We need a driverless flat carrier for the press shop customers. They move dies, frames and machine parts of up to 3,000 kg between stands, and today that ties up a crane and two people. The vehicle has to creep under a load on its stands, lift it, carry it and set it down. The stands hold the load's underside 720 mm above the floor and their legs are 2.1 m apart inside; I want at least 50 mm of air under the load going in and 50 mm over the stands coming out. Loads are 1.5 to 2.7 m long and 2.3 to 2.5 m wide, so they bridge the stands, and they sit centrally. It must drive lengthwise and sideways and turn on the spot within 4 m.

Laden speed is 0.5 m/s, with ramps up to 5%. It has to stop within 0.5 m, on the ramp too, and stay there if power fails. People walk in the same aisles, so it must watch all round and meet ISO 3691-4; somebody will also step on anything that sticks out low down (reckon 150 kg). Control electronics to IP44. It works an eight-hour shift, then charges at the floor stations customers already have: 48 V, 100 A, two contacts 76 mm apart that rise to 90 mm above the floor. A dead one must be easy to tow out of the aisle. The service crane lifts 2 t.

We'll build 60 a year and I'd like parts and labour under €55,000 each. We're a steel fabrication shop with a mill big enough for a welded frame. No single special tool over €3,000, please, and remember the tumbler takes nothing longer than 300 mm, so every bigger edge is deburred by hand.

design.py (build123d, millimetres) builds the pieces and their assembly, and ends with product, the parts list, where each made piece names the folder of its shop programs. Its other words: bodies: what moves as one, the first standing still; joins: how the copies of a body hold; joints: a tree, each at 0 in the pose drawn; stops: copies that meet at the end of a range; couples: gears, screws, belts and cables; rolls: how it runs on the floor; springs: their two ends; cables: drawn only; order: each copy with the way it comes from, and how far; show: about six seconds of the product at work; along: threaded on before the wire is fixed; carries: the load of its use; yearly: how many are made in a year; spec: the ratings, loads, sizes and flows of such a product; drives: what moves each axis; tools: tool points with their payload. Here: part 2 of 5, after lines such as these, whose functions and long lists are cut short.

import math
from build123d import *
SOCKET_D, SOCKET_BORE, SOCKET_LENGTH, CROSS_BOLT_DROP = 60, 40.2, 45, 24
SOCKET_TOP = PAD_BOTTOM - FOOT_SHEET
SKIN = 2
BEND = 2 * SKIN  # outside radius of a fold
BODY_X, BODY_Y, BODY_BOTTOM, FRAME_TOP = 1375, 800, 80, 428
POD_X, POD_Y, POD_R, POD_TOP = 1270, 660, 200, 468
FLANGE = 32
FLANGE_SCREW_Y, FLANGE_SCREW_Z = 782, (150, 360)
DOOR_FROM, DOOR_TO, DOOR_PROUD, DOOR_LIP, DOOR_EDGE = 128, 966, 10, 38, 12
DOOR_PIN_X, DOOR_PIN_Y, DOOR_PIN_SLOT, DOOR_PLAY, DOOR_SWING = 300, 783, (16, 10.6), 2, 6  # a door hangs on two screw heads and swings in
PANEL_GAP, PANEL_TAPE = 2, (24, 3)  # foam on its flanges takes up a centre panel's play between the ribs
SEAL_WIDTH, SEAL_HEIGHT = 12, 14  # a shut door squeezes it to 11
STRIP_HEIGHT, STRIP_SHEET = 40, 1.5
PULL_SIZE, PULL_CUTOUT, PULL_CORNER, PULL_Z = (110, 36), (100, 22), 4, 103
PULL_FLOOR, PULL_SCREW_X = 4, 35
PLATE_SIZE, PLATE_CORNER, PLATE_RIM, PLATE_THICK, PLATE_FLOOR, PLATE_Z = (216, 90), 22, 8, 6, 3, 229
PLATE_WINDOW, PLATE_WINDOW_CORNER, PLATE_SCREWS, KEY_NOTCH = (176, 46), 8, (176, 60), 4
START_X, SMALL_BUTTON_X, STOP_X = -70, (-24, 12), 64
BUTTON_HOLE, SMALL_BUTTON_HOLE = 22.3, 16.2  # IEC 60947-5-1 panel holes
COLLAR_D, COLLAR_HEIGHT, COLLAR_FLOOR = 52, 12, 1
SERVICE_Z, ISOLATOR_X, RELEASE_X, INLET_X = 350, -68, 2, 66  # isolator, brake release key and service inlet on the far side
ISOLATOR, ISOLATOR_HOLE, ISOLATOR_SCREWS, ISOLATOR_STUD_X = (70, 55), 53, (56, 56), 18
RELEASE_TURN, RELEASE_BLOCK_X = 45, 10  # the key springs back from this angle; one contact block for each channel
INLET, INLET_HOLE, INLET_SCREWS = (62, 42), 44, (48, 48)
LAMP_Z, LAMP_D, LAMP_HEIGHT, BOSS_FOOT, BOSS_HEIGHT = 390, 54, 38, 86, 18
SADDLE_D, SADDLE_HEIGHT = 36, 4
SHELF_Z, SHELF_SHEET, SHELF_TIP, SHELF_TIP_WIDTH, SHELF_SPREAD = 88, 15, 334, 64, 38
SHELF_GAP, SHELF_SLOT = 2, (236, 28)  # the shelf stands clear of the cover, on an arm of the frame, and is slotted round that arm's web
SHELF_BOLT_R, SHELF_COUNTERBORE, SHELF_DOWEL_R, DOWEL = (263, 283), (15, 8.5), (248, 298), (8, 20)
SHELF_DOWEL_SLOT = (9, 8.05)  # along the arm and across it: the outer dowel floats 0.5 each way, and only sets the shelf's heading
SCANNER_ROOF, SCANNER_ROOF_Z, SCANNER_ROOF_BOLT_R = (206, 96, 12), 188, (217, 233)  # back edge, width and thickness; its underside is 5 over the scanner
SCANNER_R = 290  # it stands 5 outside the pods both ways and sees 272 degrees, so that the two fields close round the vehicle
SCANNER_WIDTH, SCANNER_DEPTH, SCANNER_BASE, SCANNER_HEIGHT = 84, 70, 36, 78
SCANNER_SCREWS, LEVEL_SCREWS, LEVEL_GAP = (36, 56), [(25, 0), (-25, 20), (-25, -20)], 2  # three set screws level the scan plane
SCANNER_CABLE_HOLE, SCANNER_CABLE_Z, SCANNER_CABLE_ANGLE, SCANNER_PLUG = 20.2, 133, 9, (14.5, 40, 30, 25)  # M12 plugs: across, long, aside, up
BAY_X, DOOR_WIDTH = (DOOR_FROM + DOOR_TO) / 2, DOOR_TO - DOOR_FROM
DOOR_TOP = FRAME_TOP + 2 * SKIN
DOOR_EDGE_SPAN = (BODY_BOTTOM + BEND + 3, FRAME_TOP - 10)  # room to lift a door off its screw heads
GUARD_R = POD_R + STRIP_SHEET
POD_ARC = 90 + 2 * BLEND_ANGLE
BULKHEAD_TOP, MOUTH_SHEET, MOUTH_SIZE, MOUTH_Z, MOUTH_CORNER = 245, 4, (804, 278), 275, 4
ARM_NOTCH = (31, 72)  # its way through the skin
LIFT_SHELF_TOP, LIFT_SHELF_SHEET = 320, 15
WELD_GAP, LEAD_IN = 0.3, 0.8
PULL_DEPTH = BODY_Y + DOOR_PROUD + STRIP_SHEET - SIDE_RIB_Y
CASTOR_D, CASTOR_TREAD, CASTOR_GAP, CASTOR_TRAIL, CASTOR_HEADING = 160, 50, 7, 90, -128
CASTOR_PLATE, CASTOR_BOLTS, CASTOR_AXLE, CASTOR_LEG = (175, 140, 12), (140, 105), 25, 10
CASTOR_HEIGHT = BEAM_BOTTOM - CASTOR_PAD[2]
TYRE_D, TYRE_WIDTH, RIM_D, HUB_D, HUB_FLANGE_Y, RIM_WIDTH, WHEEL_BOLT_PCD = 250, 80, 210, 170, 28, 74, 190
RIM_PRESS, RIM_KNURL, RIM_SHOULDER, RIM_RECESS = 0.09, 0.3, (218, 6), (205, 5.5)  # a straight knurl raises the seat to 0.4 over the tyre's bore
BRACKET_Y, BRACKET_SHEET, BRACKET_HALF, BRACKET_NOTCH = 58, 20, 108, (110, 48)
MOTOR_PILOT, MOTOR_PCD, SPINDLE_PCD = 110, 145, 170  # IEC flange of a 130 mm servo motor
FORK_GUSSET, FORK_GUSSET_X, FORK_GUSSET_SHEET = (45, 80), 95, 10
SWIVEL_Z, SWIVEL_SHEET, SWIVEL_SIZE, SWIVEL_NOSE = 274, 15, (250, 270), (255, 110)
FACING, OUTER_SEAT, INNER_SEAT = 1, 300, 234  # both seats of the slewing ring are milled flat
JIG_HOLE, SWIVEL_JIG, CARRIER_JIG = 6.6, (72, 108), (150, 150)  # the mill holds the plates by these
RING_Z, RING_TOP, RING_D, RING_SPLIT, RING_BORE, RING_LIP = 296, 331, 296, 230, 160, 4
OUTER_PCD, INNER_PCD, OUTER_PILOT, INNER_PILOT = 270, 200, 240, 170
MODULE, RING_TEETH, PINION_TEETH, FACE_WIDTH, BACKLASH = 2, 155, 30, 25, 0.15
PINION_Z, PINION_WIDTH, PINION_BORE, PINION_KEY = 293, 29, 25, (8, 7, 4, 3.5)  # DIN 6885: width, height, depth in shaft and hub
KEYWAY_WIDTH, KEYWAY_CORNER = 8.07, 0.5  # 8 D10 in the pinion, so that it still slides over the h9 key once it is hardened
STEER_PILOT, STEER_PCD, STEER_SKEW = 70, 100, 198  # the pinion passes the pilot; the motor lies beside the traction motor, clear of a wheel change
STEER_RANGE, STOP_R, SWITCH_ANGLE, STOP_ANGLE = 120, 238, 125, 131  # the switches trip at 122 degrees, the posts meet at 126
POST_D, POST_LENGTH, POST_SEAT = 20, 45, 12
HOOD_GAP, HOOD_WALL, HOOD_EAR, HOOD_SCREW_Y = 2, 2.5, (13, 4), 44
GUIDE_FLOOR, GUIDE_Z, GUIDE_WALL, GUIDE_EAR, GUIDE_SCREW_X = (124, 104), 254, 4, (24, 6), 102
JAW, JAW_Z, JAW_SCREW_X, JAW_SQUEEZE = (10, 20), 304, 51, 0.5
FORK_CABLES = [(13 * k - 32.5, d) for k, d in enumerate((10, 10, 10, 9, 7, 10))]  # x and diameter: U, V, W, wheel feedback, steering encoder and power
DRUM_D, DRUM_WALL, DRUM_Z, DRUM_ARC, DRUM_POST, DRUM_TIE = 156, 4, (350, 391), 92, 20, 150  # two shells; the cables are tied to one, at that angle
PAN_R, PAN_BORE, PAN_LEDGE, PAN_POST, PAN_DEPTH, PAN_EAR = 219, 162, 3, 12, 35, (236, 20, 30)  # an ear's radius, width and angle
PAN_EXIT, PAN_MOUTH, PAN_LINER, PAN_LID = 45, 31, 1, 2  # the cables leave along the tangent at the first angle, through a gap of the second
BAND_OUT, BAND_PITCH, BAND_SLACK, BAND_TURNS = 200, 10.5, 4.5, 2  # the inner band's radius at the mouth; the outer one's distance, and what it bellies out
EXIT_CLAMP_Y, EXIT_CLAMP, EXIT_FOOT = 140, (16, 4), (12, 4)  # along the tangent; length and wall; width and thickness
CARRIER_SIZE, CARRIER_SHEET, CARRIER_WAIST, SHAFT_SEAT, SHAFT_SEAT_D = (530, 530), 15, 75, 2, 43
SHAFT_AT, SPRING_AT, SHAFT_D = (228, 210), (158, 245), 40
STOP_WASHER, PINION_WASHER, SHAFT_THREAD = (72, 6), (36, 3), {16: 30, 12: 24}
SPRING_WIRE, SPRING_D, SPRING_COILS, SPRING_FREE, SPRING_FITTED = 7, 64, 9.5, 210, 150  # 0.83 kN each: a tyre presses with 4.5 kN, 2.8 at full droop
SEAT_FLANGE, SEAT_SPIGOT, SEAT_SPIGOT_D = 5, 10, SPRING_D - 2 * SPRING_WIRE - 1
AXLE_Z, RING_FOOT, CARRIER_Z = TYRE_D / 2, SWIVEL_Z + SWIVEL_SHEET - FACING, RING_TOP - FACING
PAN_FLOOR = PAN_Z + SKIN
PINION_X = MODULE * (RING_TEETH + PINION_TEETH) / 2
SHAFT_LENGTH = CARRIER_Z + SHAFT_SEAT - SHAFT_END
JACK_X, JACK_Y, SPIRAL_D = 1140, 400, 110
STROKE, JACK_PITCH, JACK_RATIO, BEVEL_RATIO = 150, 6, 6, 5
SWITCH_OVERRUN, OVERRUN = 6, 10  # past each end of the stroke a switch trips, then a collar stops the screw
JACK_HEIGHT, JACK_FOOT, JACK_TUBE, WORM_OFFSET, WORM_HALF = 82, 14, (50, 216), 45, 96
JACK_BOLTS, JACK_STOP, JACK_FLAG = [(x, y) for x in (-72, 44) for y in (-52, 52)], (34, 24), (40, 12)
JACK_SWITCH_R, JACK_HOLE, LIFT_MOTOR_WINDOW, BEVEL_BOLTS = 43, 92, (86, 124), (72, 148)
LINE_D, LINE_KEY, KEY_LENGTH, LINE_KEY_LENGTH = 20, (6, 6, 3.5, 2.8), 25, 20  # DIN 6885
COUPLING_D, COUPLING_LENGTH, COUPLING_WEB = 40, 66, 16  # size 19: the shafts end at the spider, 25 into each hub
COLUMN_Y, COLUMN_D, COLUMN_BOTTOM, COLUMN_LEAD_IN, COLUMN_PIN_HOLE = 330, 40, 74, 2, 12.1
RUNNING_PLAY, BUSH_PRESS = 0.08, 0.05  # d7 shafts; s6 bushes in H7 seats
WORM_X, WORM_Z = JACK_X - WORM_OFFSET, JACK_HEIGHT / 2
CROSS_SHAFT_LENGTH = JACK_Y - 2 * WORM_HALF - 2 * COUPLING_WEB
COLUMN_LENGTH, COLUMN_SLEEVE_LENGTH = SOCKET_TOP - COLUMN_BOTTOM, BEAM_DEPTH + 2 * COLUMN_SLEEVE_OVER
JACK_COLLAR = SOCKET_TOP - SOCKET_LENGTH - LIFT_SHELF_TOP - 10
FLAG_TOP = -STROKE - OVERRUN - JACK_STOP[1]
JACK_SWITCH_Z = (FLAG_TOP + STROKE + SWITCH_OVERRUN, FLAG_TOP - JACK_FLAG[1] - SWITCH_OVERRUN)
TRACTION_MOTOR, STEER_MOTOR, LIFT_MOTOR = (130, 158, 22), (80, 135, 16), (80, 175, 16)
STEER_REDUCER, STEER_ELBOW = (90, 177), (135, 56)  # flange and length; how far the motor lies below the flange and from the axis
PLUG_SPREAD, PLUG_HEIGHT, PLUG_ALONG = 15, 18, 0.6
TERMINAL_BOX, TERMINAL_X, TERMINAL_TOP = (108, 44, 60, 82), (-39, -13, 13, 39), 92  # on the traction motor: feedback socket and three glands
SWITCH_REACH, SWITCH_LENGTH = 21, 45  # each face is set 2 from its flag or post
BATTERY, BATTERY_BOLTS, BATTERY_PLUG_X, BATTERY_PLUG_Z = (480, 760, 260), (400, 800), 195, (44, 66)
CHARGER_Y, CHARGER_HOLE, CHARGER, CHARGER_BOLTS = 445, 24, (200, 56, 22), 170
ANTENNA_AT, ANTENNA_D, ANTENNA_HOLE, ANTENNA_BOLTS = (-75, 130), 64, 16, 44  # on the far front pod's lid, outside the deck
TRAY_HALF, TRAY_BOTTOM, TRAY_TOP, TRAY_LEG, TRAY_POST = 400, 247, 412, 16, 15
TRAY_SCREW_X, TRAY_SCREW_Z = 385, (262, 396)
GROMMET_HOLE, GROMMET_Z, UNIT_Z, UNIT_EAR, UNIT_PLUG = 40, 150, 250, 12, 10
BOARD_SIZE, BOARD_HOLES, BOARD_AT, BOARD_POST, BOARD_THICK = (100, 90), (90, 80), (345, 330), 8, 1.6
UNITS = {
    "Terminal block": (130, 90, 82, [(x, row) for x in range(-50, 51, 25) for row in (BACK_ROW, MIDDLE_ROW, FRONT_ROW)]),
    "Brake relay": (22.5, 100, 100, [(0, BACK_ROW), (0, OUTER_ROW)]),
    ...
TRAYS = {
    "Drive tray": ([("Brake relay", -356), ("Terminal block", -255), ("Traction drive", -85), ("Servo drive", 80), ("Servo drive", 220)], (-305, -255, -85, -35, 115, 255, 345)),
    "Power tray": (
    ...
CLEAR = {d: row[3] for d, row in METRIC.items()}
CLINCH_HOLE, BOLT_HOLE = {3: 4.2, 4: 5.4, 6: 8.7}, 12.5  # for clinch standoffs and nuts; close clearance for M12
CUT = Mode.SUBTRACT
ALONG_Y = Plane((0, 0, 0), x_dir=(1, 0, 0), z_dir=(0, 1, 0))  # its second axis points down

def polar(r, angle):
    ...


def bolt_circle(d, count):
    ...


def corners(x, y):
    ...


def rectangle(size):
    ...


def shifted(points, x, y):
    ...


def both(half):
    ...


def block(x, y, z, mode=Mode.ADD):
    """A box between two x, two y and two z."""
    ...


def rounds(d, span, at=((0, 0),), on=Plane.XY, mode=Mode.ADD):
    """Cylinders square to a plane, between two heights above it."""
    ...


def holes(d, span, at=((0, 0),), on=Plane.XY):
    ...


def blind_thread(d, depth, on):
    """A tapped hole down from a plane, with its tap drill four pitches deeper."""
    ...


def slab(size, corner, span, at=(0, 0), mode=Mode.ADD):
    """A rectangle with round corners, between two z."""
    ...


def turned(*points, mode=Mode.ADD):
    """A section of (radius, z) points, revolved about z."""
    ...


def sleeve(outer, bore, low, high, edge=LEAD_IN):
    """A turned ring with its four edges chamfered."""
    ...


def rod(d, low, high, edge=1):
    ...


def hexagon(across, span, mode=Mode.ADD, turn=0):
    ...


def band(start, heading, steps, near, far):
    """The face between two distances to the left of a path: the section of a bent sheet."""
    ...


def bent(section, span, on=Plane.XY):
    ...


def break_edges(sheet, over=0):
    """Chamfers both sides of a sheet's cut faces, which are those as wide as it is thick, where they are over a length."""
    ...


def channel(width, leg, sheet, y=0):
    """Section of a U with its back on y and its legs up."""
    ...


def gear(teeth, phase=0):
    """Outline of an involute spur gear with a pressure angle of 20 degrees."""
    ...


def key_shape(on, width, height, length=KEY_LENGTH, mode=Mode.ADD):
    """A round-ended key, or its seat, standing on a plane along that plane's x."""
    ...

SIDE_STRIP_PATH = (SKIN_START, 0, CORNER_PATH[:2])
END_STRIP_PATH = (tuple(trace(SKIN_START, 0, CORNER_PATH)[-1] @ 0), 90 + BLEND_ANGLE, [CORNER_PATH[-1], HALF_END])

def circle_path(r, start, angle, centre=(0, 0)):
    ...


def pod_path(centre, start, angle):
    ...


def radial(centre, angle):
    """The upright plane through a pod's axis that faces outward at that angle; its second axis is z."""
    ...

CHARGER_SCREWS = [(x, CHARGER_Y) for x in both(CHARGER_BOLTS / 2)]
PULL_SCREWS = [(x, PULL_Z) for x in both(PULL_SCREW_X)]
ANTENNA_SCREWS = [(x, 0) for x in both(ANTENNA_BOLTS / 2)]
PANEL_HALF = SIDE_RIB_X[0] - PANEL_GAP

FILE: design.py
def make_door():
    """A shallow pan. It hangs by its upper lip and swings in, and two screws in its pull draw it onto the seal. Its face is z = 0, y is up."""
    lips = [DOOR_LIP - BEND, (BEND, 90), DOOR_TOP - BODY_BOTTOM - 2 * BEND, (BEND, 90), DOOR_LIP - BEND]
    with BuildPart() as door:
        bent(band((DOOR_TOP, -DOOR_LIP), 90, lips, 0, SKIN), both(DOOR_WIDTH / 2 - BEND), Plane.YZ)
        break_edges(SKIN)
        with BuildPart():
            bent(channel(DOOR_WIDTH, DOOR_EDGE, SKIN), DOOR_EDGE_SPAN, ALONG_Y)
            break_edges(SKIN)
        slab(PULL_CUTOUT, PULL_CORNER, both(SKIN), (0, PULL_Z), CUT)
        with BuildSketch(ALONG_Y.offset(DOOR_TOP)):
            with Locations(*[(x, BODY_Y + DOOR_PROUD - DOOR_PIN_Y) for x in both(DOOR_PIN_X)]):
                SlotOverall(*DOOR_PIN_SLOT)
        extrude(amount=-SKIN, mode=CUT)
    return door.part


def side_panel():
    """Its face is z = 0, y is up."""
    bent(channel(2 * PANEL_HALF, FLANGE, SKIN), (BODY_BOTTOM, FRAME_TOP), ALONG_Y)
    break_edges(SKIN)
    slab(PLATE_WINDOW, PLATE_WINDOW_CORNER, both(SKIN), (0, PLATE_Z), CUT)
    holes(CLINCH_HOLE[4], both(SKIN), shifted(rectangle(PLATE_SCREWS), 0, PLATE_Z))
    holes(CLINCH_HOLE[6], both(BAY_X), [(z, FLANGE_SCREW_Y - BODY_Y) for z in FLANGE_SCREW_Z], Plane.YZ)


def make_centre_panel():
    with BuildPart() as panel:
        side_panel()
    return panel.part


def make_service_panel():
    """The far side's centre panel"""
    with BuildPart() as panel:
        side_panel()
        for d, x in ((ISOLATOR_HOLE, ISOLATOR_X), (BUTTON_HOLE, RELEASE_X), (INLET_HOLE, INLET_X)):
            holes(d, both(SKIN), [(x, SERVICE_Z)])
        slab((KEY_NOTCH, KEY_NOTCH), 0.5, both(SKIN), (RELEASE_X, SERVICE_Z + BUTTON_HOLE / 2), CUT)
        holes(CLEAR[4], both(SKIN), shifted(rectangle(ISOLATOR_SCREWS), ISOLATOR_X, SERVICE_Z))
        holes(CLINCH_HOLE[4], both(SKIN), shifted(rectangle(INLET_SCREWS), INLET_X, SERVICE_Z))
    return panel.part


def flat_strip(half):
    """It ends 1 short of each side of its door or panel."""
    block(both(half - 1), (BODY_BOTTOM, BODY_BOTTOM + STRIP_HEIGHT), (0, STRIP_SHEET))
    break_edges(STRIP_SHEET)


def rolled_strip(path):
    bent(band(*path, 0, -STRIP_SHEET), both(STRIP_HEIGHT / 2))
    break_edges(STRIP_SHEET)


def make_door_strip():
    """Stainless kick strips take the scuffs along the foot of the covers."""
    with BuildPart() as strip:
        flat_strip(DOOR_WIDTH / 2)
        slab([size + 2 for size in PULL_CUTOUT], 5, (0, STRIP_SHEET), (0, PULL_Z), CUT)
    return strip.part


def make_centre_strip():
    with BuildPart() as strip:
        flat_strip(PANEL_HALF)
    return strip.part


def make_side_strip():
    with BuildPart() as strip:
        rolled_strip(SIDE_STRIP_PATH)
    return strip.part


def make_end_strip():
    with BuildPart() as strip:
        rolled_strip(END_STRIP_PATH)
    return strip.part


CORNER_GUARD_PATH = pod_path((0, 0), -POD_ARC / 2, POD_ARC)
NOTCH_ANGLE = math.degrees(math.asin(ARM_NOTCH[0] / 2 / POD_R))
SCANNER_GUARD_PATH = pod_path((0, 0), NOTCH_ANGLE, POD_ARC / 2 - NOTCH_ANGLE)


def make_corner_guard():
    with BuildPart() as corner:
        rolled_strip(CORNER_GUARD_PATH)
    return corner.part


def make_scanner_guard():
    """One lies on each side of the scanner's arm."""
    with BuildPart() as corner:
        rolled_strip(SCANNER_GUARD_PATH)
    return corner.part


SHELF_BOLTS, SHELF_DOWELS = [(r, 0) for r in SHELF_BOLT_R], [(r, 0) for r in SHELF_DOWEL_R]


def make_scanner_shelf():
    """A dowel in a reamed hole places it on its arm, and one in a slot keeps it from slewing. Sizes from the pod's axis; x is the vehicle's diagonal."""
    span, (heel_x, heel_y) = (0, SHELF_SHEET), polar(GUARD_R + SHELF_GAP + 8, SHELF_SPREAD)
    with BuildPart() as shelf:
        with BuildSketch():
            Polygon((0, 0), (heel_x, -heel_y), (SHELF_TIP, -SHELF_TIP_WIDTH / 2), (SHELF_TIP, SHELF_TIP_WIDTH / 2), (heel_x, heel_y), align=None)
            Circle(GUARD_R + SHELF_GAP, mode=CUT)
            RectangleRounded(2 * SHELF_SLOT[0], SHELF_SLOT[1], 4, mode=CUT)
        extrude(amount=SHELF_SHEET)
        holes(CLEAR[5], span, shifted(rectangle(SCANNER_SCREWS), SCANNER_R, 0))
        holes(5, span, shifted(LEVEL_SCREWS, SCANNER_R, 0))
        holes(CLEAR[8], span, SHELF_BOLTS)
        holes(SHELF_COUNTERBORE[0], (SHELF_SHEET - SHELF_COUNTERBORE[1], SHELF_SHEET), SHELF_BOLTS)
        holes(DOWEL[0], span, SHELF_DOWELS[:1])
        key_shape(Plane((*SHELF_DOWELS[1], 0)), SHELF_DOWEL_SLOT[1], SHELF_SHEET, SHELF_DOWEL_SLOT[0], CUT)
    return shelf.part


SCANNER_ROOF_BOLTS = [(r, 0) for r in SCANNER_ROOF_BOLT_R]


def make_scanner_roof():
    """Takes a footstep in the scanner's stead, and leaves the scan plane open below. Sizes from the pod's axis, as for the shelf, and it reaches no farther."""
    (back, width, sheet), nose = SCANNER_ROOF, SHELF_TIP_WIDTH / 2
    edge = [(back, width / 2), (SHELF_TIP + nose - width / 2, width / 2), (SHELF_TIP, nose)]
    with BuildPart() as roof:
        with BuildSketch() as outline:
            Polygon(*[(x, -y) for x, y in edge], *edge[::-1], align=None)
            fillet(outline.vertices(), 8)
        extrude(amount=sheet)
        holes(CLEAR[8], (0, sheet), SCANNER_ROOF_BOLTS)
    return roof.part


def make_lamp_boss():
    """A cone whose hollow foot sits on the pod; z = 0 is the pod's crown, y is up."""
    with BuildPart() as boss:
        turned((0, -6), (BOSS_FOOT / 2, -6), (BOSS_FOOT / 2, 0), (LAMP_D / 2 + 2, BOSS_HEIGHT), (0, BOSS_HEIGHT))
        turned((15, -6), (BOSS_FOOT / 2 - 3, -6), (BOSS_FOOT / 2 - 3, -1), (LAMP_D / 2 + 0.5, BOSS_HEIGHT - 3), (15, BOSS_HEIGHT - 3), mode=CUT)
        holes(2 * POD_R, both(BOSS_FOOT), [(0, POD_R)], ALONG_Y)
        holes(BUTTON_HOLE + 0.3, both(BOSS_HEIGHT))
    return boss.part


def make_lamp_saddle():
    """Gives the lamp's nut a flat seat inside the pod; z = 0 is the crown's inner face"""
    with BuildPart() as saddle:
        rounds(SADDLE_D, (-SADDLE_HEIGHT, 0))
        rounds(2 * (POD_R - SKIN), both(SADDLE_D), [(0, POD_R - SKIN)], ALONG_Y, Mode.INTERSECT)
        holes(BUTTON_HOLE + 0.3, (-SADDLE_HEIGHT, 0))
    return saddle.part


def make_button_plate():
    span, pocket = (0, PLATE_THICK), [size - 2 * PLATE_RIM for size in PLATE_SIZE]
    with BuildPart() as plate:
        slab(PLATE_SIZE, PLATE_CORNER, span)
        slab(pocket, PLATE_CORNER - PLATE_RIM, (PLATE_FLOOR, PLATE_THICK), mode=CUT)
        holes(BUTTON_HOLE, span, [(START_X, 0), (STOP_X, 0)])
        holes(KEY_NOTCH, span, [(START_X, BUTTON_HOLE / 2)])
        holes(SMALL_BUTTON_HOLE, span, [(x, 0) for x in SMALL_BUTTON_X])
        holes(CLEAR[4], span, rectangle(PLATE_SCREWS))
    return plate.part


# Steer-drive unit

STOP_POSTS = [polar(STOP_R, angle) for angle in both(STOP_ANGLE)]
HOOD_SCREWS = [(0, y) for y in both(HOOD_SCREW_Y)]
STEER_SWITCHES = [polar(STOP_R, angle) for angle in both(SWITCH_ANGLE)]
STEER_SCREWS = shifted([polar(STEER_PCD / 2, STEER_SKEW + 45 + 90 * k) for k in range(4)], PINION_X, 0)
GUIDE_SCREWS = [(x, 0) for x in both(GUIDE_SCREW_X)]
JAW_SCREWS = [(x, JAW_Z + JAW[1] / 2) for x in both(JAW_SCREW_X)]
PAN_POSTS = corners(*polar(PAN_EAR[0], PAN_EAR[2]))
BANDS = [(BAND_OUT + BAND_PITCH, [d for _, d in FORK_CABLES[:3]]), (BAND_OUT, [d for _, d in FORK_CABLES[3:]])]  # radius at the mouth, and its cables from below
EXIT, EXIT_WINDOW = Rot(0, 0, PAN_EXIT), (BAND_OUT - BAND_PITCH / 2 + JAW_SQUEEZE, BAND_OUT + 1.5 * BAND_PITCH - JAW_SQUEEZE)
EXIT_SPAN = (EXIT_WINDOW[0] - EXIT_CLAMP[1] - EXIT_FOOT[0], EXIT_WINDOW[1] + EXIT_CLAMP[1] + EXIT_FOOT[0])
EXIT_SCREWS = [(EXIT_SPAN[0] + EXIT_FOOT[0] / 2, EXIT_CLAMP_Y), (EXIT_SPAN[1] - EXIT_FOOT[0] / 2, EXIT_CLAMP_Y)]
PAN_WALL_PATH = circle_path(PAN_R, PAN_EXIT + PAN_MOUTH, 360 - PAN_MOUTH)


def make_carrier():
    span, (length, width), scoop = (0, CARRIER_SHEET), CARRIER_SIZE, 100
    with BuildPart() as carrier:
        slab(CARRIER_SIZE, 70, span)
        holes(2 * scoop, span, [(x, 0) for x in both(length / 2 + scoop - CARRIER_WAIST)] + [(0, y) for y in both(width / 2 + scoop - CARRIER_WAIST)])
        holes(OUTER_PILOT, span)
        holes(CLEAR[10], span, bolt_circle(OUTER_PCD, 8))
        holes(OUTER_SEAT, (0, FACING))
        holes(JIG_HOLE, span, corners(*CARRIER_JIG))
        holes(CLEAR[12], span, corners(*SPRING_AT))
        holes(CLEAR[16], span, corners(*SHAFT_AT))
        holes(SHAFT_SEAT_D, (0, SHAFT_SEAT), corners(*SHAFT_AT))  # the shafts float, and are tightened once they stand in their bushes
        holes(POST_D + WELD_GAP, span, STOP_POSTS)
        holes(12, span, STEER_SWITCHES)
        holes(6, span, PAN_POSTS)
    return carrier.part


def make_swivel_plate():
    span, (nose, width) = (0, SWIVEL_SHEET), SWIVEL_NOSE
    with BuildPart() as plate:
        with BuildSketch() as outline:
            with Locations((0, (SWIVEL_SIZE[1] - SWIVEL_SIZE[0]) / 2)):
                RectangleRounded(*SWIVEL_SIZE, 35)
            with Locations((nose / 2, 0)):
                RectangleRounded(nose, width, 40)
            fillet([v for v in outline.vertices() if abs(v.X - SWIVEL_SIZE[0] / 2) + abs(abs(v.Y) - width / 2) < 0.1], 15)
        extrude(amount=SWIVEL_SHEET)
        holes(INNER_PILOT, span)
        holes(INNER_SEAT, (SWIVEL_SHEET - FACING, SWIVEL_SHEET))
        holes(JIG_HOLE, span, corners(*SWIVEL_JIG))
        holes(CLEAR[10], span, bolt_circle(INNER_PCD, 8))
        holes(STEER_PILOT, span, [(PINION_X, 0)])
        holes(6, span, STEER_SCREWS)
        holes(5, span, GUIDE_SCREWS)
        holes(4, span, shifted(HOOD_SCREWS, PINION_X, 0))
        holes(POST_D + WELD_GAP, span, [(STOP_R, 0)])
    return plate.part


def make_stop_post():
    """Plug-welded into a plate. The one on the fork is also the flag of the limit switches."""
    with BuildPart() as post:
        rounds(POST_D, (0, POST_LENGTH))
    return post.part


def make_wheel_bracket():
    """The axle is the origin, y is up."""
    span, top = (0, BRACKET_SHEET), SWIVEL_Z - AXLE_Z
    with BuildPart() as bracket:
        rounds(2 * BRACKET_HALF, span)
        block(both(BRACKET_HALF), (0, top), span)
        slab((BRACKET_NOTCH[0], 2 * BRACKET_NOTCH[1]), 20, span, (0, top), CUT)  # the motor's cables pass here
        holes(MOTOR_PILOT, span)
        holes(CLEAR[10], span, bolt_circle(SPINDLE_PCD, 8))
        holes(8, span, bolt_circle(MOTOR_PCD, 4))
    return bracket.part


def make_fork_gusset():
    (reach, drop), land = FORK_GUSSET, 8
    with BuildPart() as gusset:
        with BuildSketch():
            Polygon((0, -land), (0, -drop), (land, -drop), (reach, -land), (reach, 0), (land, 0), align=None)
        extrude(amount=FORK_GUSSET_SHEET)
    return gusset.part


def make_wheel_rim():
    r, seat = RIM_SHOULDER[0] / 2, RIM_WIDTH - RIM_SHOULDER[1]
    with BuildPart() as rim:
        sleeve(RIM_D + RIM_PRESS, HUB_D, 0, RIM_WIDTH, 1)
        turned((RIM_D / 2 - 2, seat), (r, seat), (r, RIM_WIDTH - 1), (r - 1, RIM_WIDTH), (RIM_D / 2 - 2, RIM_WIDTH))  # the tyre is pressed up to this
        holes(CLEAR[8], (0, RIM_WIDTH), bolt_circle(WHEEL_BOLT_PCD, 8))
        holes(RIM_RECESS[0], (RIM_WIDTH - RIM_RECESS[1], RIM_WIDTH))  # for the screws' heads
    return rim.part


def make_pinion():
    reach = PINION_BORE / 2 + PINION_KEY[3]
    with BuildPart() as pinion:
        bent(gear(PINION_TEETH), (0, PINION_WIDTH))
        holes(PINION_BORE, (0, PINION_WIDTH))
        slab((reach, KEYWAY_WIDTH), KEYWAY_CORNER, (0, PINION_WIDTH), (reach / 2, 0), CUT)
    return pinion.part


def make_pinion_washer():
    with BuildPart() as washer:
        rounds(PINION_WASHER[0], (0, PINION_WASHER[1]))
        holes(CLEAR[6], (0, PINION_WASHER[1]))
    return washer.part


def make_pinion_hood():
    """Keeps fingers out of the mesh. It stands on the swivel plate, about the pinion's axis."""
    inside, (ear, foot) = MODULE * (PINION_TEETH + 2) + 2 * HOOD_GAP, HOOD_EAR
    ceiling, ring = PINION_Z - SWIVEL_Z - SWIVEL_SHEET + PINION_WIDTH + PINION_WASHER[1] + 1, [(-PINION_X, 0)]
    with BuildPart() as hood:
        rounds(inside + 2 * HOOD_WALL, (0, ceiling + HOOD_WALL))
        slab((ear, 2 * HOOD_SCREW_Y + ear), 5, (0, foot))
        holes(inside, (0, ceiling))
        holes(14, (0, ceiling + HOOD_WALL))  # room for the pinion's screw
        holes(MODULE * (RING_TEETH + 2) + 2 * HOOD_GAP, (0, ceiling), ring)
        holes(RING_D + 2 * HOOD_GAP, (0, ceiling + HOOD_WALL), ring)
        holes(CLEAR[4], (0, foot), HOOD_SCREWS)
    return hood.part


def jaw(side):
    """Half of the clamp that takes the twist and pull of the cables off the motors' plugs."""
    span = (JAW_Z, JAW_Z + JAW[1])
    block(both(GUIDE_FLOOR[0] / 2), (0, side * JAW[0]), span)
    for x, d in FORK_CABLES:
        holes(d - JAW_SQUEEZE, span, [(x, 0)])
    holes(CLEAR[4], both(JAW[0]), JAW_SCREWS, Plane.XZ)


def make_cable_guide():
    """A guard over the tyre, the fixed jaw above it in the slewing ring's bore, and on top the drum that the cables wind on. It hangs by two ears under the swivel plate."""
    half, (ear, thick), post = GUIDE_FLOOR[0] / 2, GUIDE_EAR, DRUM_D / 2 - DRUM_WALL / 2
    with BuildPart() as guide:
        slab(GUIDE_FLOOR, 10, (GUIDE_Z, GUIDE_Z + GUIDE_WALL))
        for side in both(1):
            block((side * half, side * (half - thick)), both(ear / 2), (GUIDE_Z, SWIVEL_Z))
            block((side * half, side * (GUIDE_SCREW_X + ear / 2)), both(ear / 2), (SWIVEL_Z - thick, SWIVEL_Z))
            block((side * half, side * (half - 16)), (0, -JAW[0]), (GUIDE_Z, JAW_Z))
            block((side * post, side * (post - DRUM_POST)), (0, -JAW[0]), (JAW_Z, DRUM_Z[1]))
            bent(band(*circle_path(DRUM_D / 2, 90 * (1 - side) - DRUM_ARC / 2, DRUM_ARC), 0, DRUM_WALL), DRUM_Z)
        holes(6, (post - DRUM_WALL, post + DRUM_WALL), [(y, PAN_FLOOR + 3) for y in both(6)], radial((0, 0), DRUM_TIE))  # for two cable ties
        jaw(-1)
        holes(CLEAR[5], (GUIDE_Z, SWIVEL_Z), GUIDE_SCREWS)
    return guide.part


def make_cable_clamp():
    with BuildPart() as clamp:
        jaw(1)
    return clamp.part


def pan_outline(r):
    """A disc with four ears."""
    reach, width, angle = PAN_EAR
    Circle(r)
    for turn in both(angle):
        SlotCenterToCenter(2 * reach, width, rotation=turn)
    with Locations(*PAN_POSTS):
        Circle(CLEAR[6] / 2, mode=CUT)


def exit_tongue(span, beyond, corner):
    """Runs out from the pan's mouth, to that far beyond the clamp."""
    length = EXIT_CLAMP_Y + EXIT_CLAMP[0] / 2 + beyond
    with Locations(EXIT * Pos(sum(span) / 2, (length - corner) / 2)):
        RectangleRounded(span[1] - span[0], length + corner, corner)


def make_pan_floor():
    with BuildPart() as floor:
        with BuildSketch():
            pan_outline(PAN_R + PAN_LEDGE)
            exit_tongue(EXIT_SPAN, 2, 4)
            Circle(PAN_BORE / 2, mode=CUT)
        extrude(amount=SKIN)
        holes(CLEAR[4], (0, SKIN), EXIT_SCREWS, Plane(EXIT))
    return floor.part


def make_pan_wall():
    with BuildPart() as wall:
        bent(band(*PAN_WALL_PATH, 0, SKIN), (0, PAN_DEPTH))
    return wall.part


def make_pan_liner():
    """The cables slide on it."""
    with BuildPart() as liner:
        with BuildSketch():
            Circle(PAN_R - SKIN - 1)
            exit_tongue((EXIT_WINDOW[0] + 0.5, EXIT_WINDOW[1] - 0.5), 4, 2)
            Circle(PAN_BORE / 2, mode=CUT)
        extrude(amount=PAN_LINER)
    return liner.part


def make_pan_lid():
    """Keeps the bands upright."""
    with BuildPart() as lid:
        with BuildSketch():
            pan_outline(PAN_R)
        extrude(amount=PAN_LID)
    return lid.part


def make_exit_clamp():
    """A saddle that squeezes both bands onto the pan's tongue; sizes from the steering axis, y along the cables."""
    (length, wall), (inner, outer) = EXIT_CLAMP, EXIT_WINDOW
    along, heights = [EXIT_CLAMP_Y + y for y in both(length / 2)], [PAN_LINER + sum(sizes) - JAW_SQUEEZE for _, sizes in BANDS]
    with BuildPart() as clamp:
        block(EXIT_SPAN, along, (0, EXIT_FOOT[1]))
        block((inner - wall, outer + wall), along, (0, max(heights) + wall))
        for side, height in zip((outer, inner), heights):
            block((side, (inner + outer) / 2), along, (0, height), CUT)
        holes(CLEAR[4], (0, EXIT_FOOT[1]), EXIT_SCREWS)
    return clamp.part


def make_suspension_shaft():
    """Hardened and ground to h6 as sold. Its M16 keeps the joint shut up to 550 N m; peak traction asks 270, a skid on a ramp's crest 340."""
    with BuildPart() as shaft:
        rod(SHAFT_D, 0, SHAFT_LENGTH)
        blind_thread(16, SHAFT_THREAD[16], Plane.XY.offset(SHAFT_LENGTH))
        blind_thread(12, SHAFT_THREAD[12], Plane((0, 0, 0), z_dir=(0, 0, -1)))
    return shaft.part


def make_stop_washer():
    with BuildPart() as washer:
        rounds(STOP_WASHER[0], (0, STOP_WASHER[1]))
        holes(CLEAR[12], (0, STOP_WASHER[1]))
    return washer.part


def make_spring_seat():
    spigot, top = SEAT_SPIGOT_D / 2, SEAT_FLANGE + SEAT_SPIGOT
    with BuildPart() as seat:
        turned((0, 0), (SPRING_D / 2, 0), (SPRING_D / 2, SEAT_FLANGE), (spigot, SEAT_FLANGE), (spigot, top - 1), (spigot - 1, top), (0, top))
        holes(BOLT_HOLE, (0, top))
    return seat.part


def make_suspension_spring():
    with BuildPart() as spring:
        rounds(SPRING_D, (0, SPRING_FITTED))
        holes(SPRING_D - 2 * SPRING_WIRE, (0, SPRING_FITTED))
    return spring.part


# Lift


def make_guide_column():
    with BuildPart() as column:
        rod(COLUMN_D - RUNNING_PLAY, -COLUMN_LENGTH, 0, COLUMN_LEAD_IN)
        holes(COLUMN_PIN_HOLE, both(COLUMN_D), [(0, -CROSS_BOLT_DROP)], Plane.YZ)
    return column.part


KEY_INSET = (COUPLING_LENGTH - COUPLING_WEB) / 4  # the middle of a hub
KEY_SEATS = [KEY_INSET, CROSS_SHAFT_LENGTH - KEY_INSET]


def key_seat(d, depth, z):
    """The floor of a keyway on the +x side of a shaft along z."""
    return Plane((d / 2 - depth, 0, z), x_dir=(0, 0, 1), z_dir=(1, 0, 0))


def make_cross_shaft():
    with BuildPart() as shaft:
        rod(LINE_D, 0, CROSS_SHAFT_LENGTH)
        for z in KEY_SEATS:
            key_shape(key_seat(LINE_D, LINE_KEY[2], z), *LINE_KEY[:2], LINE_KEY_LENGTH, CUT)
    return shaft.part

# Trays


def unit_screws(name):
    width, height = UNITS[name][:2]
    return [(x, y) for x in both(width / 2 + UNIT_EAR / 2) for y in ((15, height - 15) if height > 125 else (height / 2,))]


def tray_nuts(name):
    return [p for unit, x in TRAYS[name][0] for p in shifted(unit_screws(unit), x, UNIT_Z)]


TRAY_SCREWS = [(x, z) for x in both(TRAY_SCREW_X) for z in TRAY_SCREW_Z]
BOARD_SCREWS = shifted(rectangle(BOARD_HOLES), *BOARD_AT)


def tray(name):
    """A shallow channel with its legs toward the main beam. Its face is z = 0, y is up."""
    middle = Plane((0, (TRAY_BOTTOM + TRAY_TOP) / 2, 0), x_dir=(0, 1, 0), z_dir=(-1, 0, 0))
    bent(channel(TRAY_TOP - TRAY_BOTTOM, TRAY_LEG, SKIN), both(TRAY_HALF), middle)
    holes(CLEAR[6], both(SKIN), TRAY_SCREWS)
    holes(CLINCH_HOLE[4], both(SKIN), tray_nuts(name))


def make_drive_tray():
    with BuildPart() as sheet:
        tray("Drive tray")
        holes(CLINCH_HOLE[3], both(SKIN), BOARD_SCREWS)
    return sheet.part


def make_power_tray():
    with BuildPart() as sheet:
        tray("Power tray")
    return sheet.part


def make_control_tray():
    with BuildPart() as sheet:
        tray("Control tray")
    return sheet.part


def make_io_board():
    with BuildPart() as board:
        block(both(BOARD_SIZE[0] / 2), both(BOARD_SIZE[1] / 2), (0, BOARD_THICK))
        holes(3.2, (0, BOARD_THICK), rectangle(BOARD_HOLES))
    return board.part


# Bought: motors and gearing


def servo_case(motor, top, sockets=(24, 18)):
    """A servo motor's case below z = top, with stator bore, brake and encoder cap, and its sockets toward -y."""
    size, length, shaft = motor
    bottom, flat = top - length, size / 2
    slab((size, size), 8, (top - 12, top))
    with BuildSketch(Plane.XY.offset(bottom + 22)) as section:
        Rectangle(size, size)
        chamfer(section.vertices(), 0.31 * size)
    extrude(section.sketch, length - 34)
    rod(0.9 * size, bottom, bottom + 30, 4)
    for x, d in zip(both(PLUG_SPREAD), sockets):
        rounds(d, (flat - 8, flat + PLUG_HEIGHT), [(x, top - PLUG_ALONG * length)], Plane.XZ)
    holes(0.5 * size + 1, (bottom + 50, top - 18))
    holes(shaft + 0.1, (bottom + 12, top))


def servo_rotor(motor, top, tip):
    size, length, shaft = motor
    rod(shaft, top - length + 12.2, tip, 0.5)
    rounds(0.5 * size, (top - length + 50.2, top - 18.2))


def make_traction_motor():
    (width, length, near, far), z = TERMINAL_BOX, -PLUG_ALONG * TRACTION_MOTOR[1]
    with BuildPart() as case:
        servo_case(TRACTION_MOTOR, 0, sockets=())
        block(both(width / 2), (-near, -far), (z - length / 2, z + length / 2))
        rounds(22, (far, TERMINAL_TOP), [(x, z) for x in TERMINAL_X], Plane.XZ)
        sleeve(MOTOR_PILOT - 0.04, TRACTION_MOTOR[2] + 0.1, -2, 5)
        holes(CLEAR[8], (-12, 0), bolt_circle(MOTOR_PCD, 4))
    return case.part


def make_traction_rotor():
    with BuildPart() as rotor:
        servo_rotor(TRACTION_MOTOR, 0, 55)
        key_shape(key_seat(TRACTION_MOTOR[2], LINE_KEY[2], 38), *LINE_KEY[:2])
    return rotor.part


# The wheel reducer's z runs from the bracket's face toward the wheel.
HUB_FACE, HUB_END = BRACKET_Y - HUB_FLANGE_Y, BRACKET_Y - HUB_FLANGE_Y + 64


def make_reducer_spindle():
    with BuildPart() as spindle:
        rod(MOTOR_PILOT - 0.04, -6, 2)
        rod(190, 0, 16)
        rounds(100, (16, HUB_END - 16))
        rounds(124, (36, 56))  # seat of the taper bearings and planets
        holes(40.1, (-6, HUB_END))
        holes(52.4, (20, 40))
        holes(10, (0, 16), bolt_circle(SPINDLE_PCD, 8))
    return spindle.part


def make_reducer_hub():
    with BuildPart() as hub:
        rod(RIM_D - 4, HUB_FACE - 12, HUB_FACE)
        rod(HUB_D - 0.06, HUB_FACE - 2, HUB_END)
        holes(100.1, (0, HUB_END - 15.5))
        holes(124.1, (35.8, 56.2))
        holes(8, (0, HUB_FACE), bolt_circle(WHEEL_BOLT_PCD, 8))
    return hub.part


def make_reducer_input():
    with BuildPart() as sun:
        rod(40, -4, HUB_END - 16.5)
        rounds(52, (20.2, 39.8))
        holes(TRACTION_MOTOR[2], (-4, 38))
        block((0, TRACTION_MOTOR[2] / 2 + LINE_KEY[3]), both(LINE_KEY[0] / 2), (-4, 38), CUT)
    return sun.part


def make_tyre():
    with BuildPart() as tyre:
        rounds(TYRE_D, both(TYRE_WIDTH / 2))
        fillet(tyre.edges().filter_by(GeomType.CIRCLE), 6)
        holes(RIM_D, both(TYRE_WIDTH / 2))
    return tyre.part


RACE = (RING_Z + 12, RING_Z + 22)


def make_slewing_ring_outer():
    with BuildPart() as ring:
        bent(gear(RING_TEETH, 0.5), (RING_Z, RING_Z + FACE_WIDTH))
        rounds(RING_D, (RING_Z + FACE_WIDTH, RING_TOP))
        rounds(OUTER_PILOT - 0.06, (RING_TOP, RING_TOP + RING_LIP))
        holes(RING_SPLIT, (RING_Z, RING_TOP + RING_LIP))
        holes(RING_SPLIT + 10, RACE)  # ball race
        holes(10, (RING_TOP - 22, RING_TOP), bolt_circle(OUTER_PCD, 8))
    return ring.part


def make_slewing_ring_inner():
    with BuildPart() as ring:
        rounds(RING_SPLIT - 0.1, (RING_FOOT, RING_TOP - 4))
        rounds(RING_SPLIT + 9.9, (RACE[0] + 0.05, RACE[1] - 0.05))
        rounds(INNER_PILOT - 0.06, (RING_FOOT - RING_LIP, RING_FOOT))
        holes(RING_BORE, (SWIVEL_Z, RING_TOP))
        holes(10, (RING_FOOT, RING_FOOT + 22), bolt_circle(INNER_PCD, 8))
    return ring.part


def make_steering_reducer():
    """Two planetary stages over a bevel stage, whose motor flange faces -y."""
    (size, length), (down, out), flange = STEER_REDUCER, STEER_ELBOW, STEER_MOTOR[0] / 2
    with BuildPart() as case:
        slab((size, size), 8, (-14, 0))
        rod(size - 6, -length, -10, 3)
        rounds(60, (0, out), [(0, -down)], Plane.XZ)
        block(both(flange), (-out, 12 - out), (-down - flange, flange - down))
        rod(STEER_PILOT - 0.04, -2, 6)
        holes(32.1, (-30, 6))
        holes(62.4, (-70, -30))
        holes(21, (-down - 13, -70))
        holes(STEER_MOTOR[2] + 4, (0, out), [(0, -down)], Plane.XZ)
        holes(CLEAR[6], (-14, 0), bolt_circle(STEER_PCD, 4))
    return case.part


def make_steering_output():
    shoulder = PINION_Z - SWIVEL_Z
    tip = shoulder + PINION_WIDTH - 0.5
    with BuildPart() as output:
        rounds(62, (-69.8, -30.2))  # planet carrier
        rounds(32, (-31, shoulder))
        rod(PINION_BORE - 0.02, 0, tip, 0.5)
        key_shape(key_seat(PINION_BORE, PINION_KEY[2], shoulder + 14), PINION_KEY[0] - 0.04, PINION_KEY[1])  # h9
        holes(6, (tip - 16, tip))
        rounds(20, (-STEER_ELBOW[0] - 12, -69))
    return output.part


def make_steering_motor():
    with BuildPart() as case:
        servo_case(STEER_MOTOR, 0)
    return case.part


def make_steering_rotor():
    with BuildPart() as rotor:
        servo_rotor(STEER_MOTOR, 0, STEER_ELBOW[1] - 10.5)
    return rotor.part


def line_shaft():
    """A shaft along y at worm height with a key in each end."""
    rounds(LINE_D, both(WORM_HALF), [(0, WORM_Z)], Plane.XZ)
    for y in both(WORM_HALF - KEY_INSET):
        key_shape(Plane((0, y, WORM_Z + LINE_D / 2 - LINE_KEY[2]), x_dir=(0, 1, 0), z_dir=(0, 0, 1)), *LINE_KEY[:2], LINE_KEY_LENGTH)


def make_lift_reducer():
    with BuildPart() as case:
        slab((96, 172), 10, (0, 12))
        slab((88, 88), 8, (12, JACK_HEIGHT))
        rounds(60, both(46), [(0, WORM_Z)], Plane.XZ)
        holes(LINE_D + 0.1, both(WORM_HALF), [(0, WORM_Z)], Plane.XZ)
        holes(52.4, both(20.2), [(0, WORM_Z)], Plane.XZ)
        holes(LIFT_MOTOR[2] + 4, (0, WORM_Z))
        holes(CLEAR[8], (0, 12), rectangle(BEVEL_BOLTS))
    return case.part


def make_lift_output():
    with BuildPart() as output:
        line_shaft()
        rounds(52, both(20), [(0, WORM_Z)], Plane.XZ)  # bevel wheel
    return output.part


def make_lift_motor():
    with BuildPart() as case:
        servo_case(LIFT_MOTOR, 0)
    return case.part


def make_lift_rotor():
    with BuildPart() as rotor:
        servo_rotor(LIFT_MOTOR, 0, WORM_Z - 26.5)
    return rotor.part


def make_jack_housing():
    (tube_d, tube_length), worm = JACK_TUBE, [(-WORM_OFFSET, WORM_Z)]
    with BuildPart() as housing:
        slab((144, 132), 12, (0, JACK_FOOT), (-14, 0))
        rod(SPIRAL_D + 2, 2, JACK_HEIGHT, 1)
        rounds(54, both(40), worm, Plane.XZ)
        rounds(tube_d, (-tube_length, 0))
        rounds(20, (0, JACK_SWITCH_R), [(0, z) for z in JACK_SWITCH_Z], Plane.XZ)
        holes(tube_d - 6, (3 - tube_length, 0))
        holes(12, (0, tube_d), [(0, z) for z in JACK_SWITCH_Z], Plane.XZ)
        holes(30.2, (0, JACK_HEIGHT))
        holes(60.2, (11.9, JACK_HEIGHT - 11.9))
        holes(LINE_D + 0.1, both(WORM_HALF), worm, Plane.XZ)
        holes(31, both(22.2), worm, Plane.XZ)
        holes(CLEAR[12], (0, JACK_FOOT), JACK_BOLTS)
    return housing.part


def make_jack_worm():
    with BuildPart() as worm:
        line_shaft()
        rounds(29, both(22), [(0, WORM_Z)], Plane.XZ)
    return worm.part


def make_jack_wheel():
    with BuildPart() as wheel:
        rounds(60, (WORM_Z - 12, WORM_Z + 12))
        rounds(48, (12, JACK_HEIGHT - 12))
        holes(30.1, (0, JACK_HEIGHT))
    return wheel.part


def make_jack_screw():
    head = SOCKET_TOP - LIFT_SHELF_TOP
    with BuildPart() as screw:
        rounds(JACK_FLAG[0], (FLAG_TOP - JACK_FLAG[1], FLAG_TOP))
        rounds(JACK_STOP[0], (FLAG_TOP, -STROKE - OVERRUN))  # upper stop, too slim for the switches to sense
        rounds(30, (-STROKE - OVERRUN, JACK_HEIGHT + OVERRUN))
        rounds(40, (JACK_HEIGHT + OVERRUN, JACK_COLLAR))  # lower stop
        rounds(72, (JACK_COLLAR, JACK_COLLAR + 6))
        rod(COLUMN_D - 2, JACK_COLLAR, head, 2)  # floats in its socket, so that the columns alone guide
        holes(15, both(COLUMN_D), [(0, head - CROSS_BOLT_DROP)], Plane.YZ)
    return screw.part


def make_spiral_cover():
    """The coiled steel strip that shuts the screw in."""
    height, turns, step = JACK_COLLAR - JACK_HEIGHT, 5, 4
    rise = [0, *[height - 8 * k for k in range(turns - 1, -1, -1)]]
    stairs = [(SPIRAL_D / 2 - step * k, z) for k in range(turns) for z in rise[k:k + 2]]
    with BuildPart() as spiral:
        turned(*stairs, (SPIRAL_D / 2 - step * turns - 5, height), (SPIRAL_D / 2 - step * turns - 5, height - 2), (SPIRAL_D / 2 - step - 2, rise[1] - 2), (SPIRAL_D / 2 - step - 2, 0))
    return spiral.part


def make_coupling():
    half, web = COUPLING_LENGTH / 2, COUPLING_WEB / 2
    with BuildPart() as coupling:
        rod(COUPLING_D, -half, half)
        for side in both(1):
            holes(LINE_D, (side * web, side * half))
            block((0, LINE_D / 2 + LINE_KEY[3]), both(LINE_KEY[0] / 2), (side * web, side * half), CUT)
            turned(*[(r, side * z) for r, z in ((18, web - 2), (21, web - 2), (21, web), (18, web))], mode=CUT)  # gap at the spider
    return coupling.part


# Bought: castors


CASTOR_AXLE_AT = [(-CASTOR_TRAIL, CASTOR_D / 2 - CASTOR_HEIGHT)]
CASTOR_INSIDE = CASTOR_TREAD + CASTOR_GAP


def make_castor_plate():
    with BuildPart() as plate:
        slab(CASTOR_PLATE[:2], 12, (-CASTOR_PLATE[2], 0))
        turned((0, -12), (64, -12), (64, -22), (15, -22), (15, -42.2), (22, -42.2), (22, -48), (0, -48))  # upper race and king pin
        holes(12, (-CASTOR_PLATE[2], 0), rectangle(CASTOR_BOLTS))
    return plate.part


def make_castor_fork():
    outside = CASTOR_INSIDE + CASTOR_LEG
    with BuildPart() as fork:
        with BuildSketch(Plane.XZ):
            with Locations(*CASTOR_AXLE_AT):
                Circle(28)
            with Locations((0, -37)):
                Rectangle(134, 10)
            make_hull()
        extrude(amount=outside, both=True)
        block(both(CASTOR_D), both(CASTOR_INSIDE), (-CASTOR_HEIGHT, -42), CUT)
        rounds(132, (-32, -22.1))
        holes(30.1, (-42, -22))
        rounds(CASTOR_AXLE, both(outside), CASTOR_AXLE_AT, Plane.XZ)
        for side in both(1):
            rounds(36, (side * outside, side * (outside + 10)), CASTOR_AXLE_AT, Plane.XZ)
    return fork.part


def make_castor_wheel():
    """About z. The two wheels of a castor turn on their own bearings."""
    r, side, hub = CASTOR_D / 2, CASTOR_TREAD / 2, CASTOR_INSIDE / 2 - 0.2
    half = [(r, side - 4), (r - 4, side), (r - 20, side), (r - 24, side - 10), (28, side - 10), (26, hub), (CASTOR_AXLE / 2 + 0.05, hub)]
    with BuildPart() as wheel:
        turned(*half, *[(x, -z) for x, z in half[::-1]])
    return wheel.part


# Bought: electrics


def tray_unit(name, fins=0):
    """A boxed unit with an ear on each side and its plugs below. It stands on z = 0, from y = 0 up."""
    width, height, depth, plugs = UNITS[name]
    slab((width + 2 * UNIT_EAR, height), 4, (0, 3), (0, height / 2))
    slab((width, height), 4, (3, depth), (0, height / 2))
    for k in range(fins):
        x = width * ((k + 1) / (fins + 1) - 0.5)
        block((x - 3, x + 3), (0.35 * height, height), (depth - 14, depth), CUT)
    rounds(20, (0, UNIT_PLUG), plugs, Plane.XZ)
    holes(CLEAR[4], (0, 3), unit_screws(name))


def make_tray_unit(name, fins=0):
    with BuildPart() as unit:
        tray_unit(name, fins)
    return unit.part


def make_isolator():
    """It stands behind a panel whose face is z = 0; both studs are at its back."""
    size, depth = ISOLATOR
    with BuildPart() as isolator:
        slab((size, size), 6, (-SKIN - depth, -SKIN))
        rounds(ISOLATOR_HOLE - 1, (-SKIN, 4))
        rounds(20, (-SKIN - depth - UNIT_PLUG, -depth), [(x, 0) for x in both(ISOLATOR_STUD_X)])
        holes(12.2, (-20, 4))
        holes(4, (-SKIN - 10, -SKIN), rectangle(ISOLATOR_SCREWS))
    return isolator.part


def make_isolator_knob():
    with BuildPart() as knob:
        rod(ISOLATOR_HOLE - 3, 4.1, 12)
        slab((14, ISOLATOR_HOLE - 5), 5, (12, 32))
        rounds(12, (-19.9, 5))
        holes(8, both(7), [(13, 22)], Plane.YZ)  # for a padlock
    return knob.part


def make_service_inlet():
    """Its flange lies on z = 0, under a sprung flap."""
    size, depth = INLET
    with BuildPart() as inlet:
        slab((size, size), 6, (0, 3))
        rod(INLET_HOLE + 6, 1, 20, 2)
        block(both(12), (20, 31), (3, 22))  # the flap's hinge
        rounds(INLET_HOLE - 1, (-depth, 0))
        rounds(20, (-depth - UNIT_PLUG, -depth))
        holes(CLEAR[4], (0, 3), rectangle(INLET_SCREWS))
    return inlet.part


def make_release_body():
    with BuildPart() as body:
        turned((8, -16), (11, -16), (11, 0), (15, 0), (15, 7.5), (13.5, 9), (9.65, 9), (9.65, 2), (0, 2), (0, -2), (8, -2))
        block(both(1.5), (10.3, 12.7), (-1.6, 0))  # lug
        block(both(2), both(11), (-16, -13), CUT)  # clocks the contacts' carrier
    return body.part


def make_release_lock():
    with BuildPart() as lock:
        turned((0, 2), (9.5, 2), (9.5, 9.9), (8.9, 10.5), (0, 10.5))
        with BuildSketch(Plane.YZ) as key:
            with Locations((0, 19.5)):
                Rectangle(8, 21)
            with Locations((0, 32)):
                RectangleRounded(24, 20, 7)
            with Locations((0, 37)):
                Circle(2.5, mode=CUT)
        extrude(key.sketch, 1, both=True)
    return lock.part


def make_release_contacts():
    with BuildPart() as contacts:
        block(both(15), both(17), (-20, -12))
        holes(22.1, (-16, -12))
        block(both(1.95), both(12), (-16, -13.1))
        for x in both(RELEASE_BLOCK_X):
            block((x - 4.9, x + 4.9), both(20), (-45, -20))
            holes(6.6, (-45, -43), [(x, y) for y in both(15)])  # terminal screws
            for side in both(1):
                block((x - 2.5, x + 2.5), (side * 16, side * 20), (-39, -35), CUT)  # wire entries
    return contacts.part


def make_sounder():
    _, height, depth, _ = UNITS["Sounder"]
    with BuildPart() as sounder:
        tray_unit("Sounder")
        holes(5, (depth - 6, depth), shifted([(0, 0), *bolt_circle(30, 8)], 0, height / 2))
    return sounder.part


BATTERY_PLUGS = [(side * BATTERY_PLUG_X, z) for side in both(1) for z in BATTERY_PLUG_Z]


def make_battery():
    length, width, height = BATTERY
    with BuildPart() as battery:
        slab((length, width), 10, (0, height))
        slab((length + 8, width + 8), 14, (height - 30, height - 4))  # lid
        slab((length, BATTERY_BOLTS[1] + 30), 10, (0, 5))
        rounds(20, (0, width / 2 + UNIT_PLUG), BATTERY_PLUGS[1:2], Plane.XZ)
        rounds(20, (-width / 2 - UNIT_PLUG, 0), BATTERY_PLUGS, Plane.XZ)
        holes(CLEAR[8], (0, 5), rectangle(BATTERY_BOLTS))
    return battery.part


def make_charging_contacts():
    with BuildPart() as contacts:
        slab(CHARGER[:2], 8, (-10, 0))
        for x in both(38):
            slab((60, CHARGER[1] - 10), 5, (-CHARGER[2], -10), (x, 0))
        rounds(22, (0, 12))
        holes(CLEAR[6], (-10, 0), shifted(CHARGER_SCREWS, 0, -CHARGER_Y))
    return contacts.part


def make_antenna():
    with BuildPart() as antenna:
        rod(ANTENNA_D, 0, 10)
        rod(30, 5, 22, 4)
        rounds(ANTENNA_HOLE - 2, (-12, 0))
        holes(CLEAR[6], (0, 10), ANTENNA_SCREWS)
    return antenna.part


def make_scanner_base():
    with BuildPart() as base:
        with BuildSketch() as outline:
            Rectangle(SCANNER_DEPTH, SCANNER_WIDTH)
            fillet(outline.vertices().group_by(Axis.X)[-1], 26)
            fillet(outline.vertices().group_by(Axis.X)[0], 4)
        extrude(amount=SCANNER_BASE)
        fillet(base.edges().group_by(Axis.Z)[-1], 3)
        block((SCANNER_DEPTH / 2 - 2, SCANNER_DEPTH), both(16), (10, 30), CUT)
        holes(5, (0, 12), rectangle(SCANNER_SCREWS))
    return base.part


def make_scanner_display():
    with BuildPart() as display:
        block((SCANNER_DEPTH / 2 - 2, SCANNER_DEPTH / 2), both(16), (10, 30))
    return display.part


def make_scanner_plug():
    d, length = SCANNER_PLUG[:2]
    with BuildPart() as plug:
        turned((0, 0), (d / 2, 0), (d / 2, 14), (d / 2 - 1, 15), (d / 2 - 1, length - 12), (4, length), (0, length))
    return plug.part


def make_scanner_hood():
    top = SCANNER_HEIGHT
    with BuildPart() as hood:
        turned((0, SCANNER_BASE), (32, SCANNER_BASE), (32, SCANNER_BASE + 7), (26, SCANNER_BASE + 12), (33, top - 16), (33, top - 10), (24, top - 2), (13, top), (0, top))
    return hood.part


def make_lamp():
    with BuildPart() as lamp:
        rounds(LAMP_D, (0, LAMP_HEIGHT))
        fillet(lamp.edges().sort_by(Axis.Z)[-1], LAMP_D / 2 - 3)
        rounds(22, (-BOSS_HEIGHT - 18, 0))
    return lamp.part


def make_ring_nut(d, height, grip):
    """M22 x 1.5, behind a panel that is SKIN thick."""
    span = (-SKIN - height, -SKIN)
    with BuildPart() as nut:
        rounds(d, span)
        holes(22, span)
        holes(grip, span, [polar(d / 2, 30 * k) for k in range(12)])
    return nut.part


def make_stop_body():
    with BuildPart() as body:
        rod(29.5, 0, 11)
        rounds(22, (-13, 0))
        holes(18.3, (5, 11))
    return body.part


def make_stop_collar():
    with BuildPart() as collar:
        sleeve(COLLAR_D, COLLAR_D - 8, 0, COLLAR_HEIGHT)
        rounds(COLLAR_D - 4, (0, COLLAR_FLOOR))
        holes(BUTTON_HOLE, (0, COLLAR_FLOOR))
    return collar.part


def make_stop_head():
    with BuildPart() as head:
        rounds(40, (20, 39))
        fillet(head.edges().sort_by(Axis.Z)[-1], 9.5)
        fillet(head.edges().sort_by(Axis.Z)[0], 1.5)
        rounds(18, (10.2, 20))
    return head.part


def make_stop_contacts():
    with BuildPart() as contacts:
        slab((29.5, 29.5), 2, (-19, -13))
        for x in both(5):
            block((x - 4.85, x + 4.85), both(19), (-47, -19))
        holes(6.5, (-47, -46), corners(5, 14))  # terminal screws
    return contacts.part


def make_start_body():
    with BuildPart() as body:
        turned((0, -18), (11, -18), (11, 0), (14.75, 0), (14.75, 8.8), (12.55, 11), (11.4, 11), (11.4, 1), (0, 1))
        block(both(1.5), (9.8, 12.2), (-1.6, 0))  # key
    return body.part


def make_start_cap():
    with BuildPart() as cap:
        rod(22.5, 5.2, 11, 0.5)
    return cap.part


def make_start_contacts():
    with BuildPart() as contacts:
        slab((30, 40), 2, (-24, -14))
        holes(22.1, (-18, -14))
        for x in (-10, 0):
            block((x - 4.8, x + 4.8), both(19), (-52, -24))
        holes(6.6, (-52, -50.2), shifted(corners(5, 14), -5, 0))  # terminal screws
    return contacts.part


def make_small_button_body():
    with BuildPart() as body:
        turned((0, -26), (7, -26), (7, -15), (8, -15), (8, 0), (9, 0), (9, 1.2), (8.2, 2), (6.1, 2), (6.1, -3.1), (0, -3.1))
        for x in (-4, 0, 4):
            block((x - 0.25, x + 0.25), both(1.4), (-33, -26))
    return body.part


def make_small_button_cap():
    with BuildPart() as cap:
        rod(12, -0.5, 2.3, 0.25)
    return cap.part


def make_small_button_nut():
    span = (-SKIN - 3, -SKIN)
    with BuildPart() as nut:
        hexagon(18, span)
        holes(16, span)
    return nut.part


def make_limit_switch():
    """Inductive, M12 x 1; its face is z = 0, its lock nut seats on z = SWITCH_REACH."""
    with BuildPart() as switch:
        rod(12, 0, SWITCH_LENGTH, 0.5)
        hexagon(17, (SWITCH_REACH, SWITCH_REACH + 4))
    return switch.part


def make_door_pull():
    inside = [size - 4 for size in PULL_CUTOUT]
    with BuildPart() as pull:
        slab(PULL_SIZE, 10, (0, 2))
        slab([size - 0.4 for size in PULL_CUTOUT], 4, (-PULL_DEPTH, 0))
        for side in both(1):  # barbs behind the door
            with BuildSketch(Plane.YZ):
                y, z = PULL_CUTOUT[1] / 2, -STRIP_SHEET - SKIN
                Polygon((side * (y - 1), z), (side * (y + 0.5), z), (side * (y - 1), z - 8), align=None)
            extrude(amount=15, both=True)
        slab(inside, 2, (PULL_FLOOR - PULL_DEPTH, 2), mode=CUT)
        holes(CLEAR[6], (-PULL_DEPTH, 0), shifted(PULL_SCREWS, 0, -PULL_Z))
    return pull.part


def make_door_seal():
    """Drawn at its free height, on the door's inner face"""
    with BuildPart() as seal:
        slab([size + 2 * SEAL_WIDTH for size in MOUTH_SIZE], MOUTH_CORNER + SEAL_WIDTH, (-SEAL_HEIGHT, 0))
        slab(MOUTH_SIZE, MOUTH_CORNER, (-SEAL_HEIGHT, 0), mode=CUT)
        fillet(seal.edges().group_by(Axis.Z)[0], 0.4 * SEAL_WIDTH)
    return seal.part


def make_panel_tape():
    """Drawn at its free thickness; x is up"""
    width, thick = PANEL_TAPE
    with BuildPart() as tape:
        block((BODY_BOTTOM + BEND, FRAME_TOP), both(width / 2), (0, thick))
        holes(CLINCH_HOLE[6], (0, thick), [(z, 0) for z in FLANGE_SCREW_Z])
    return tape.part
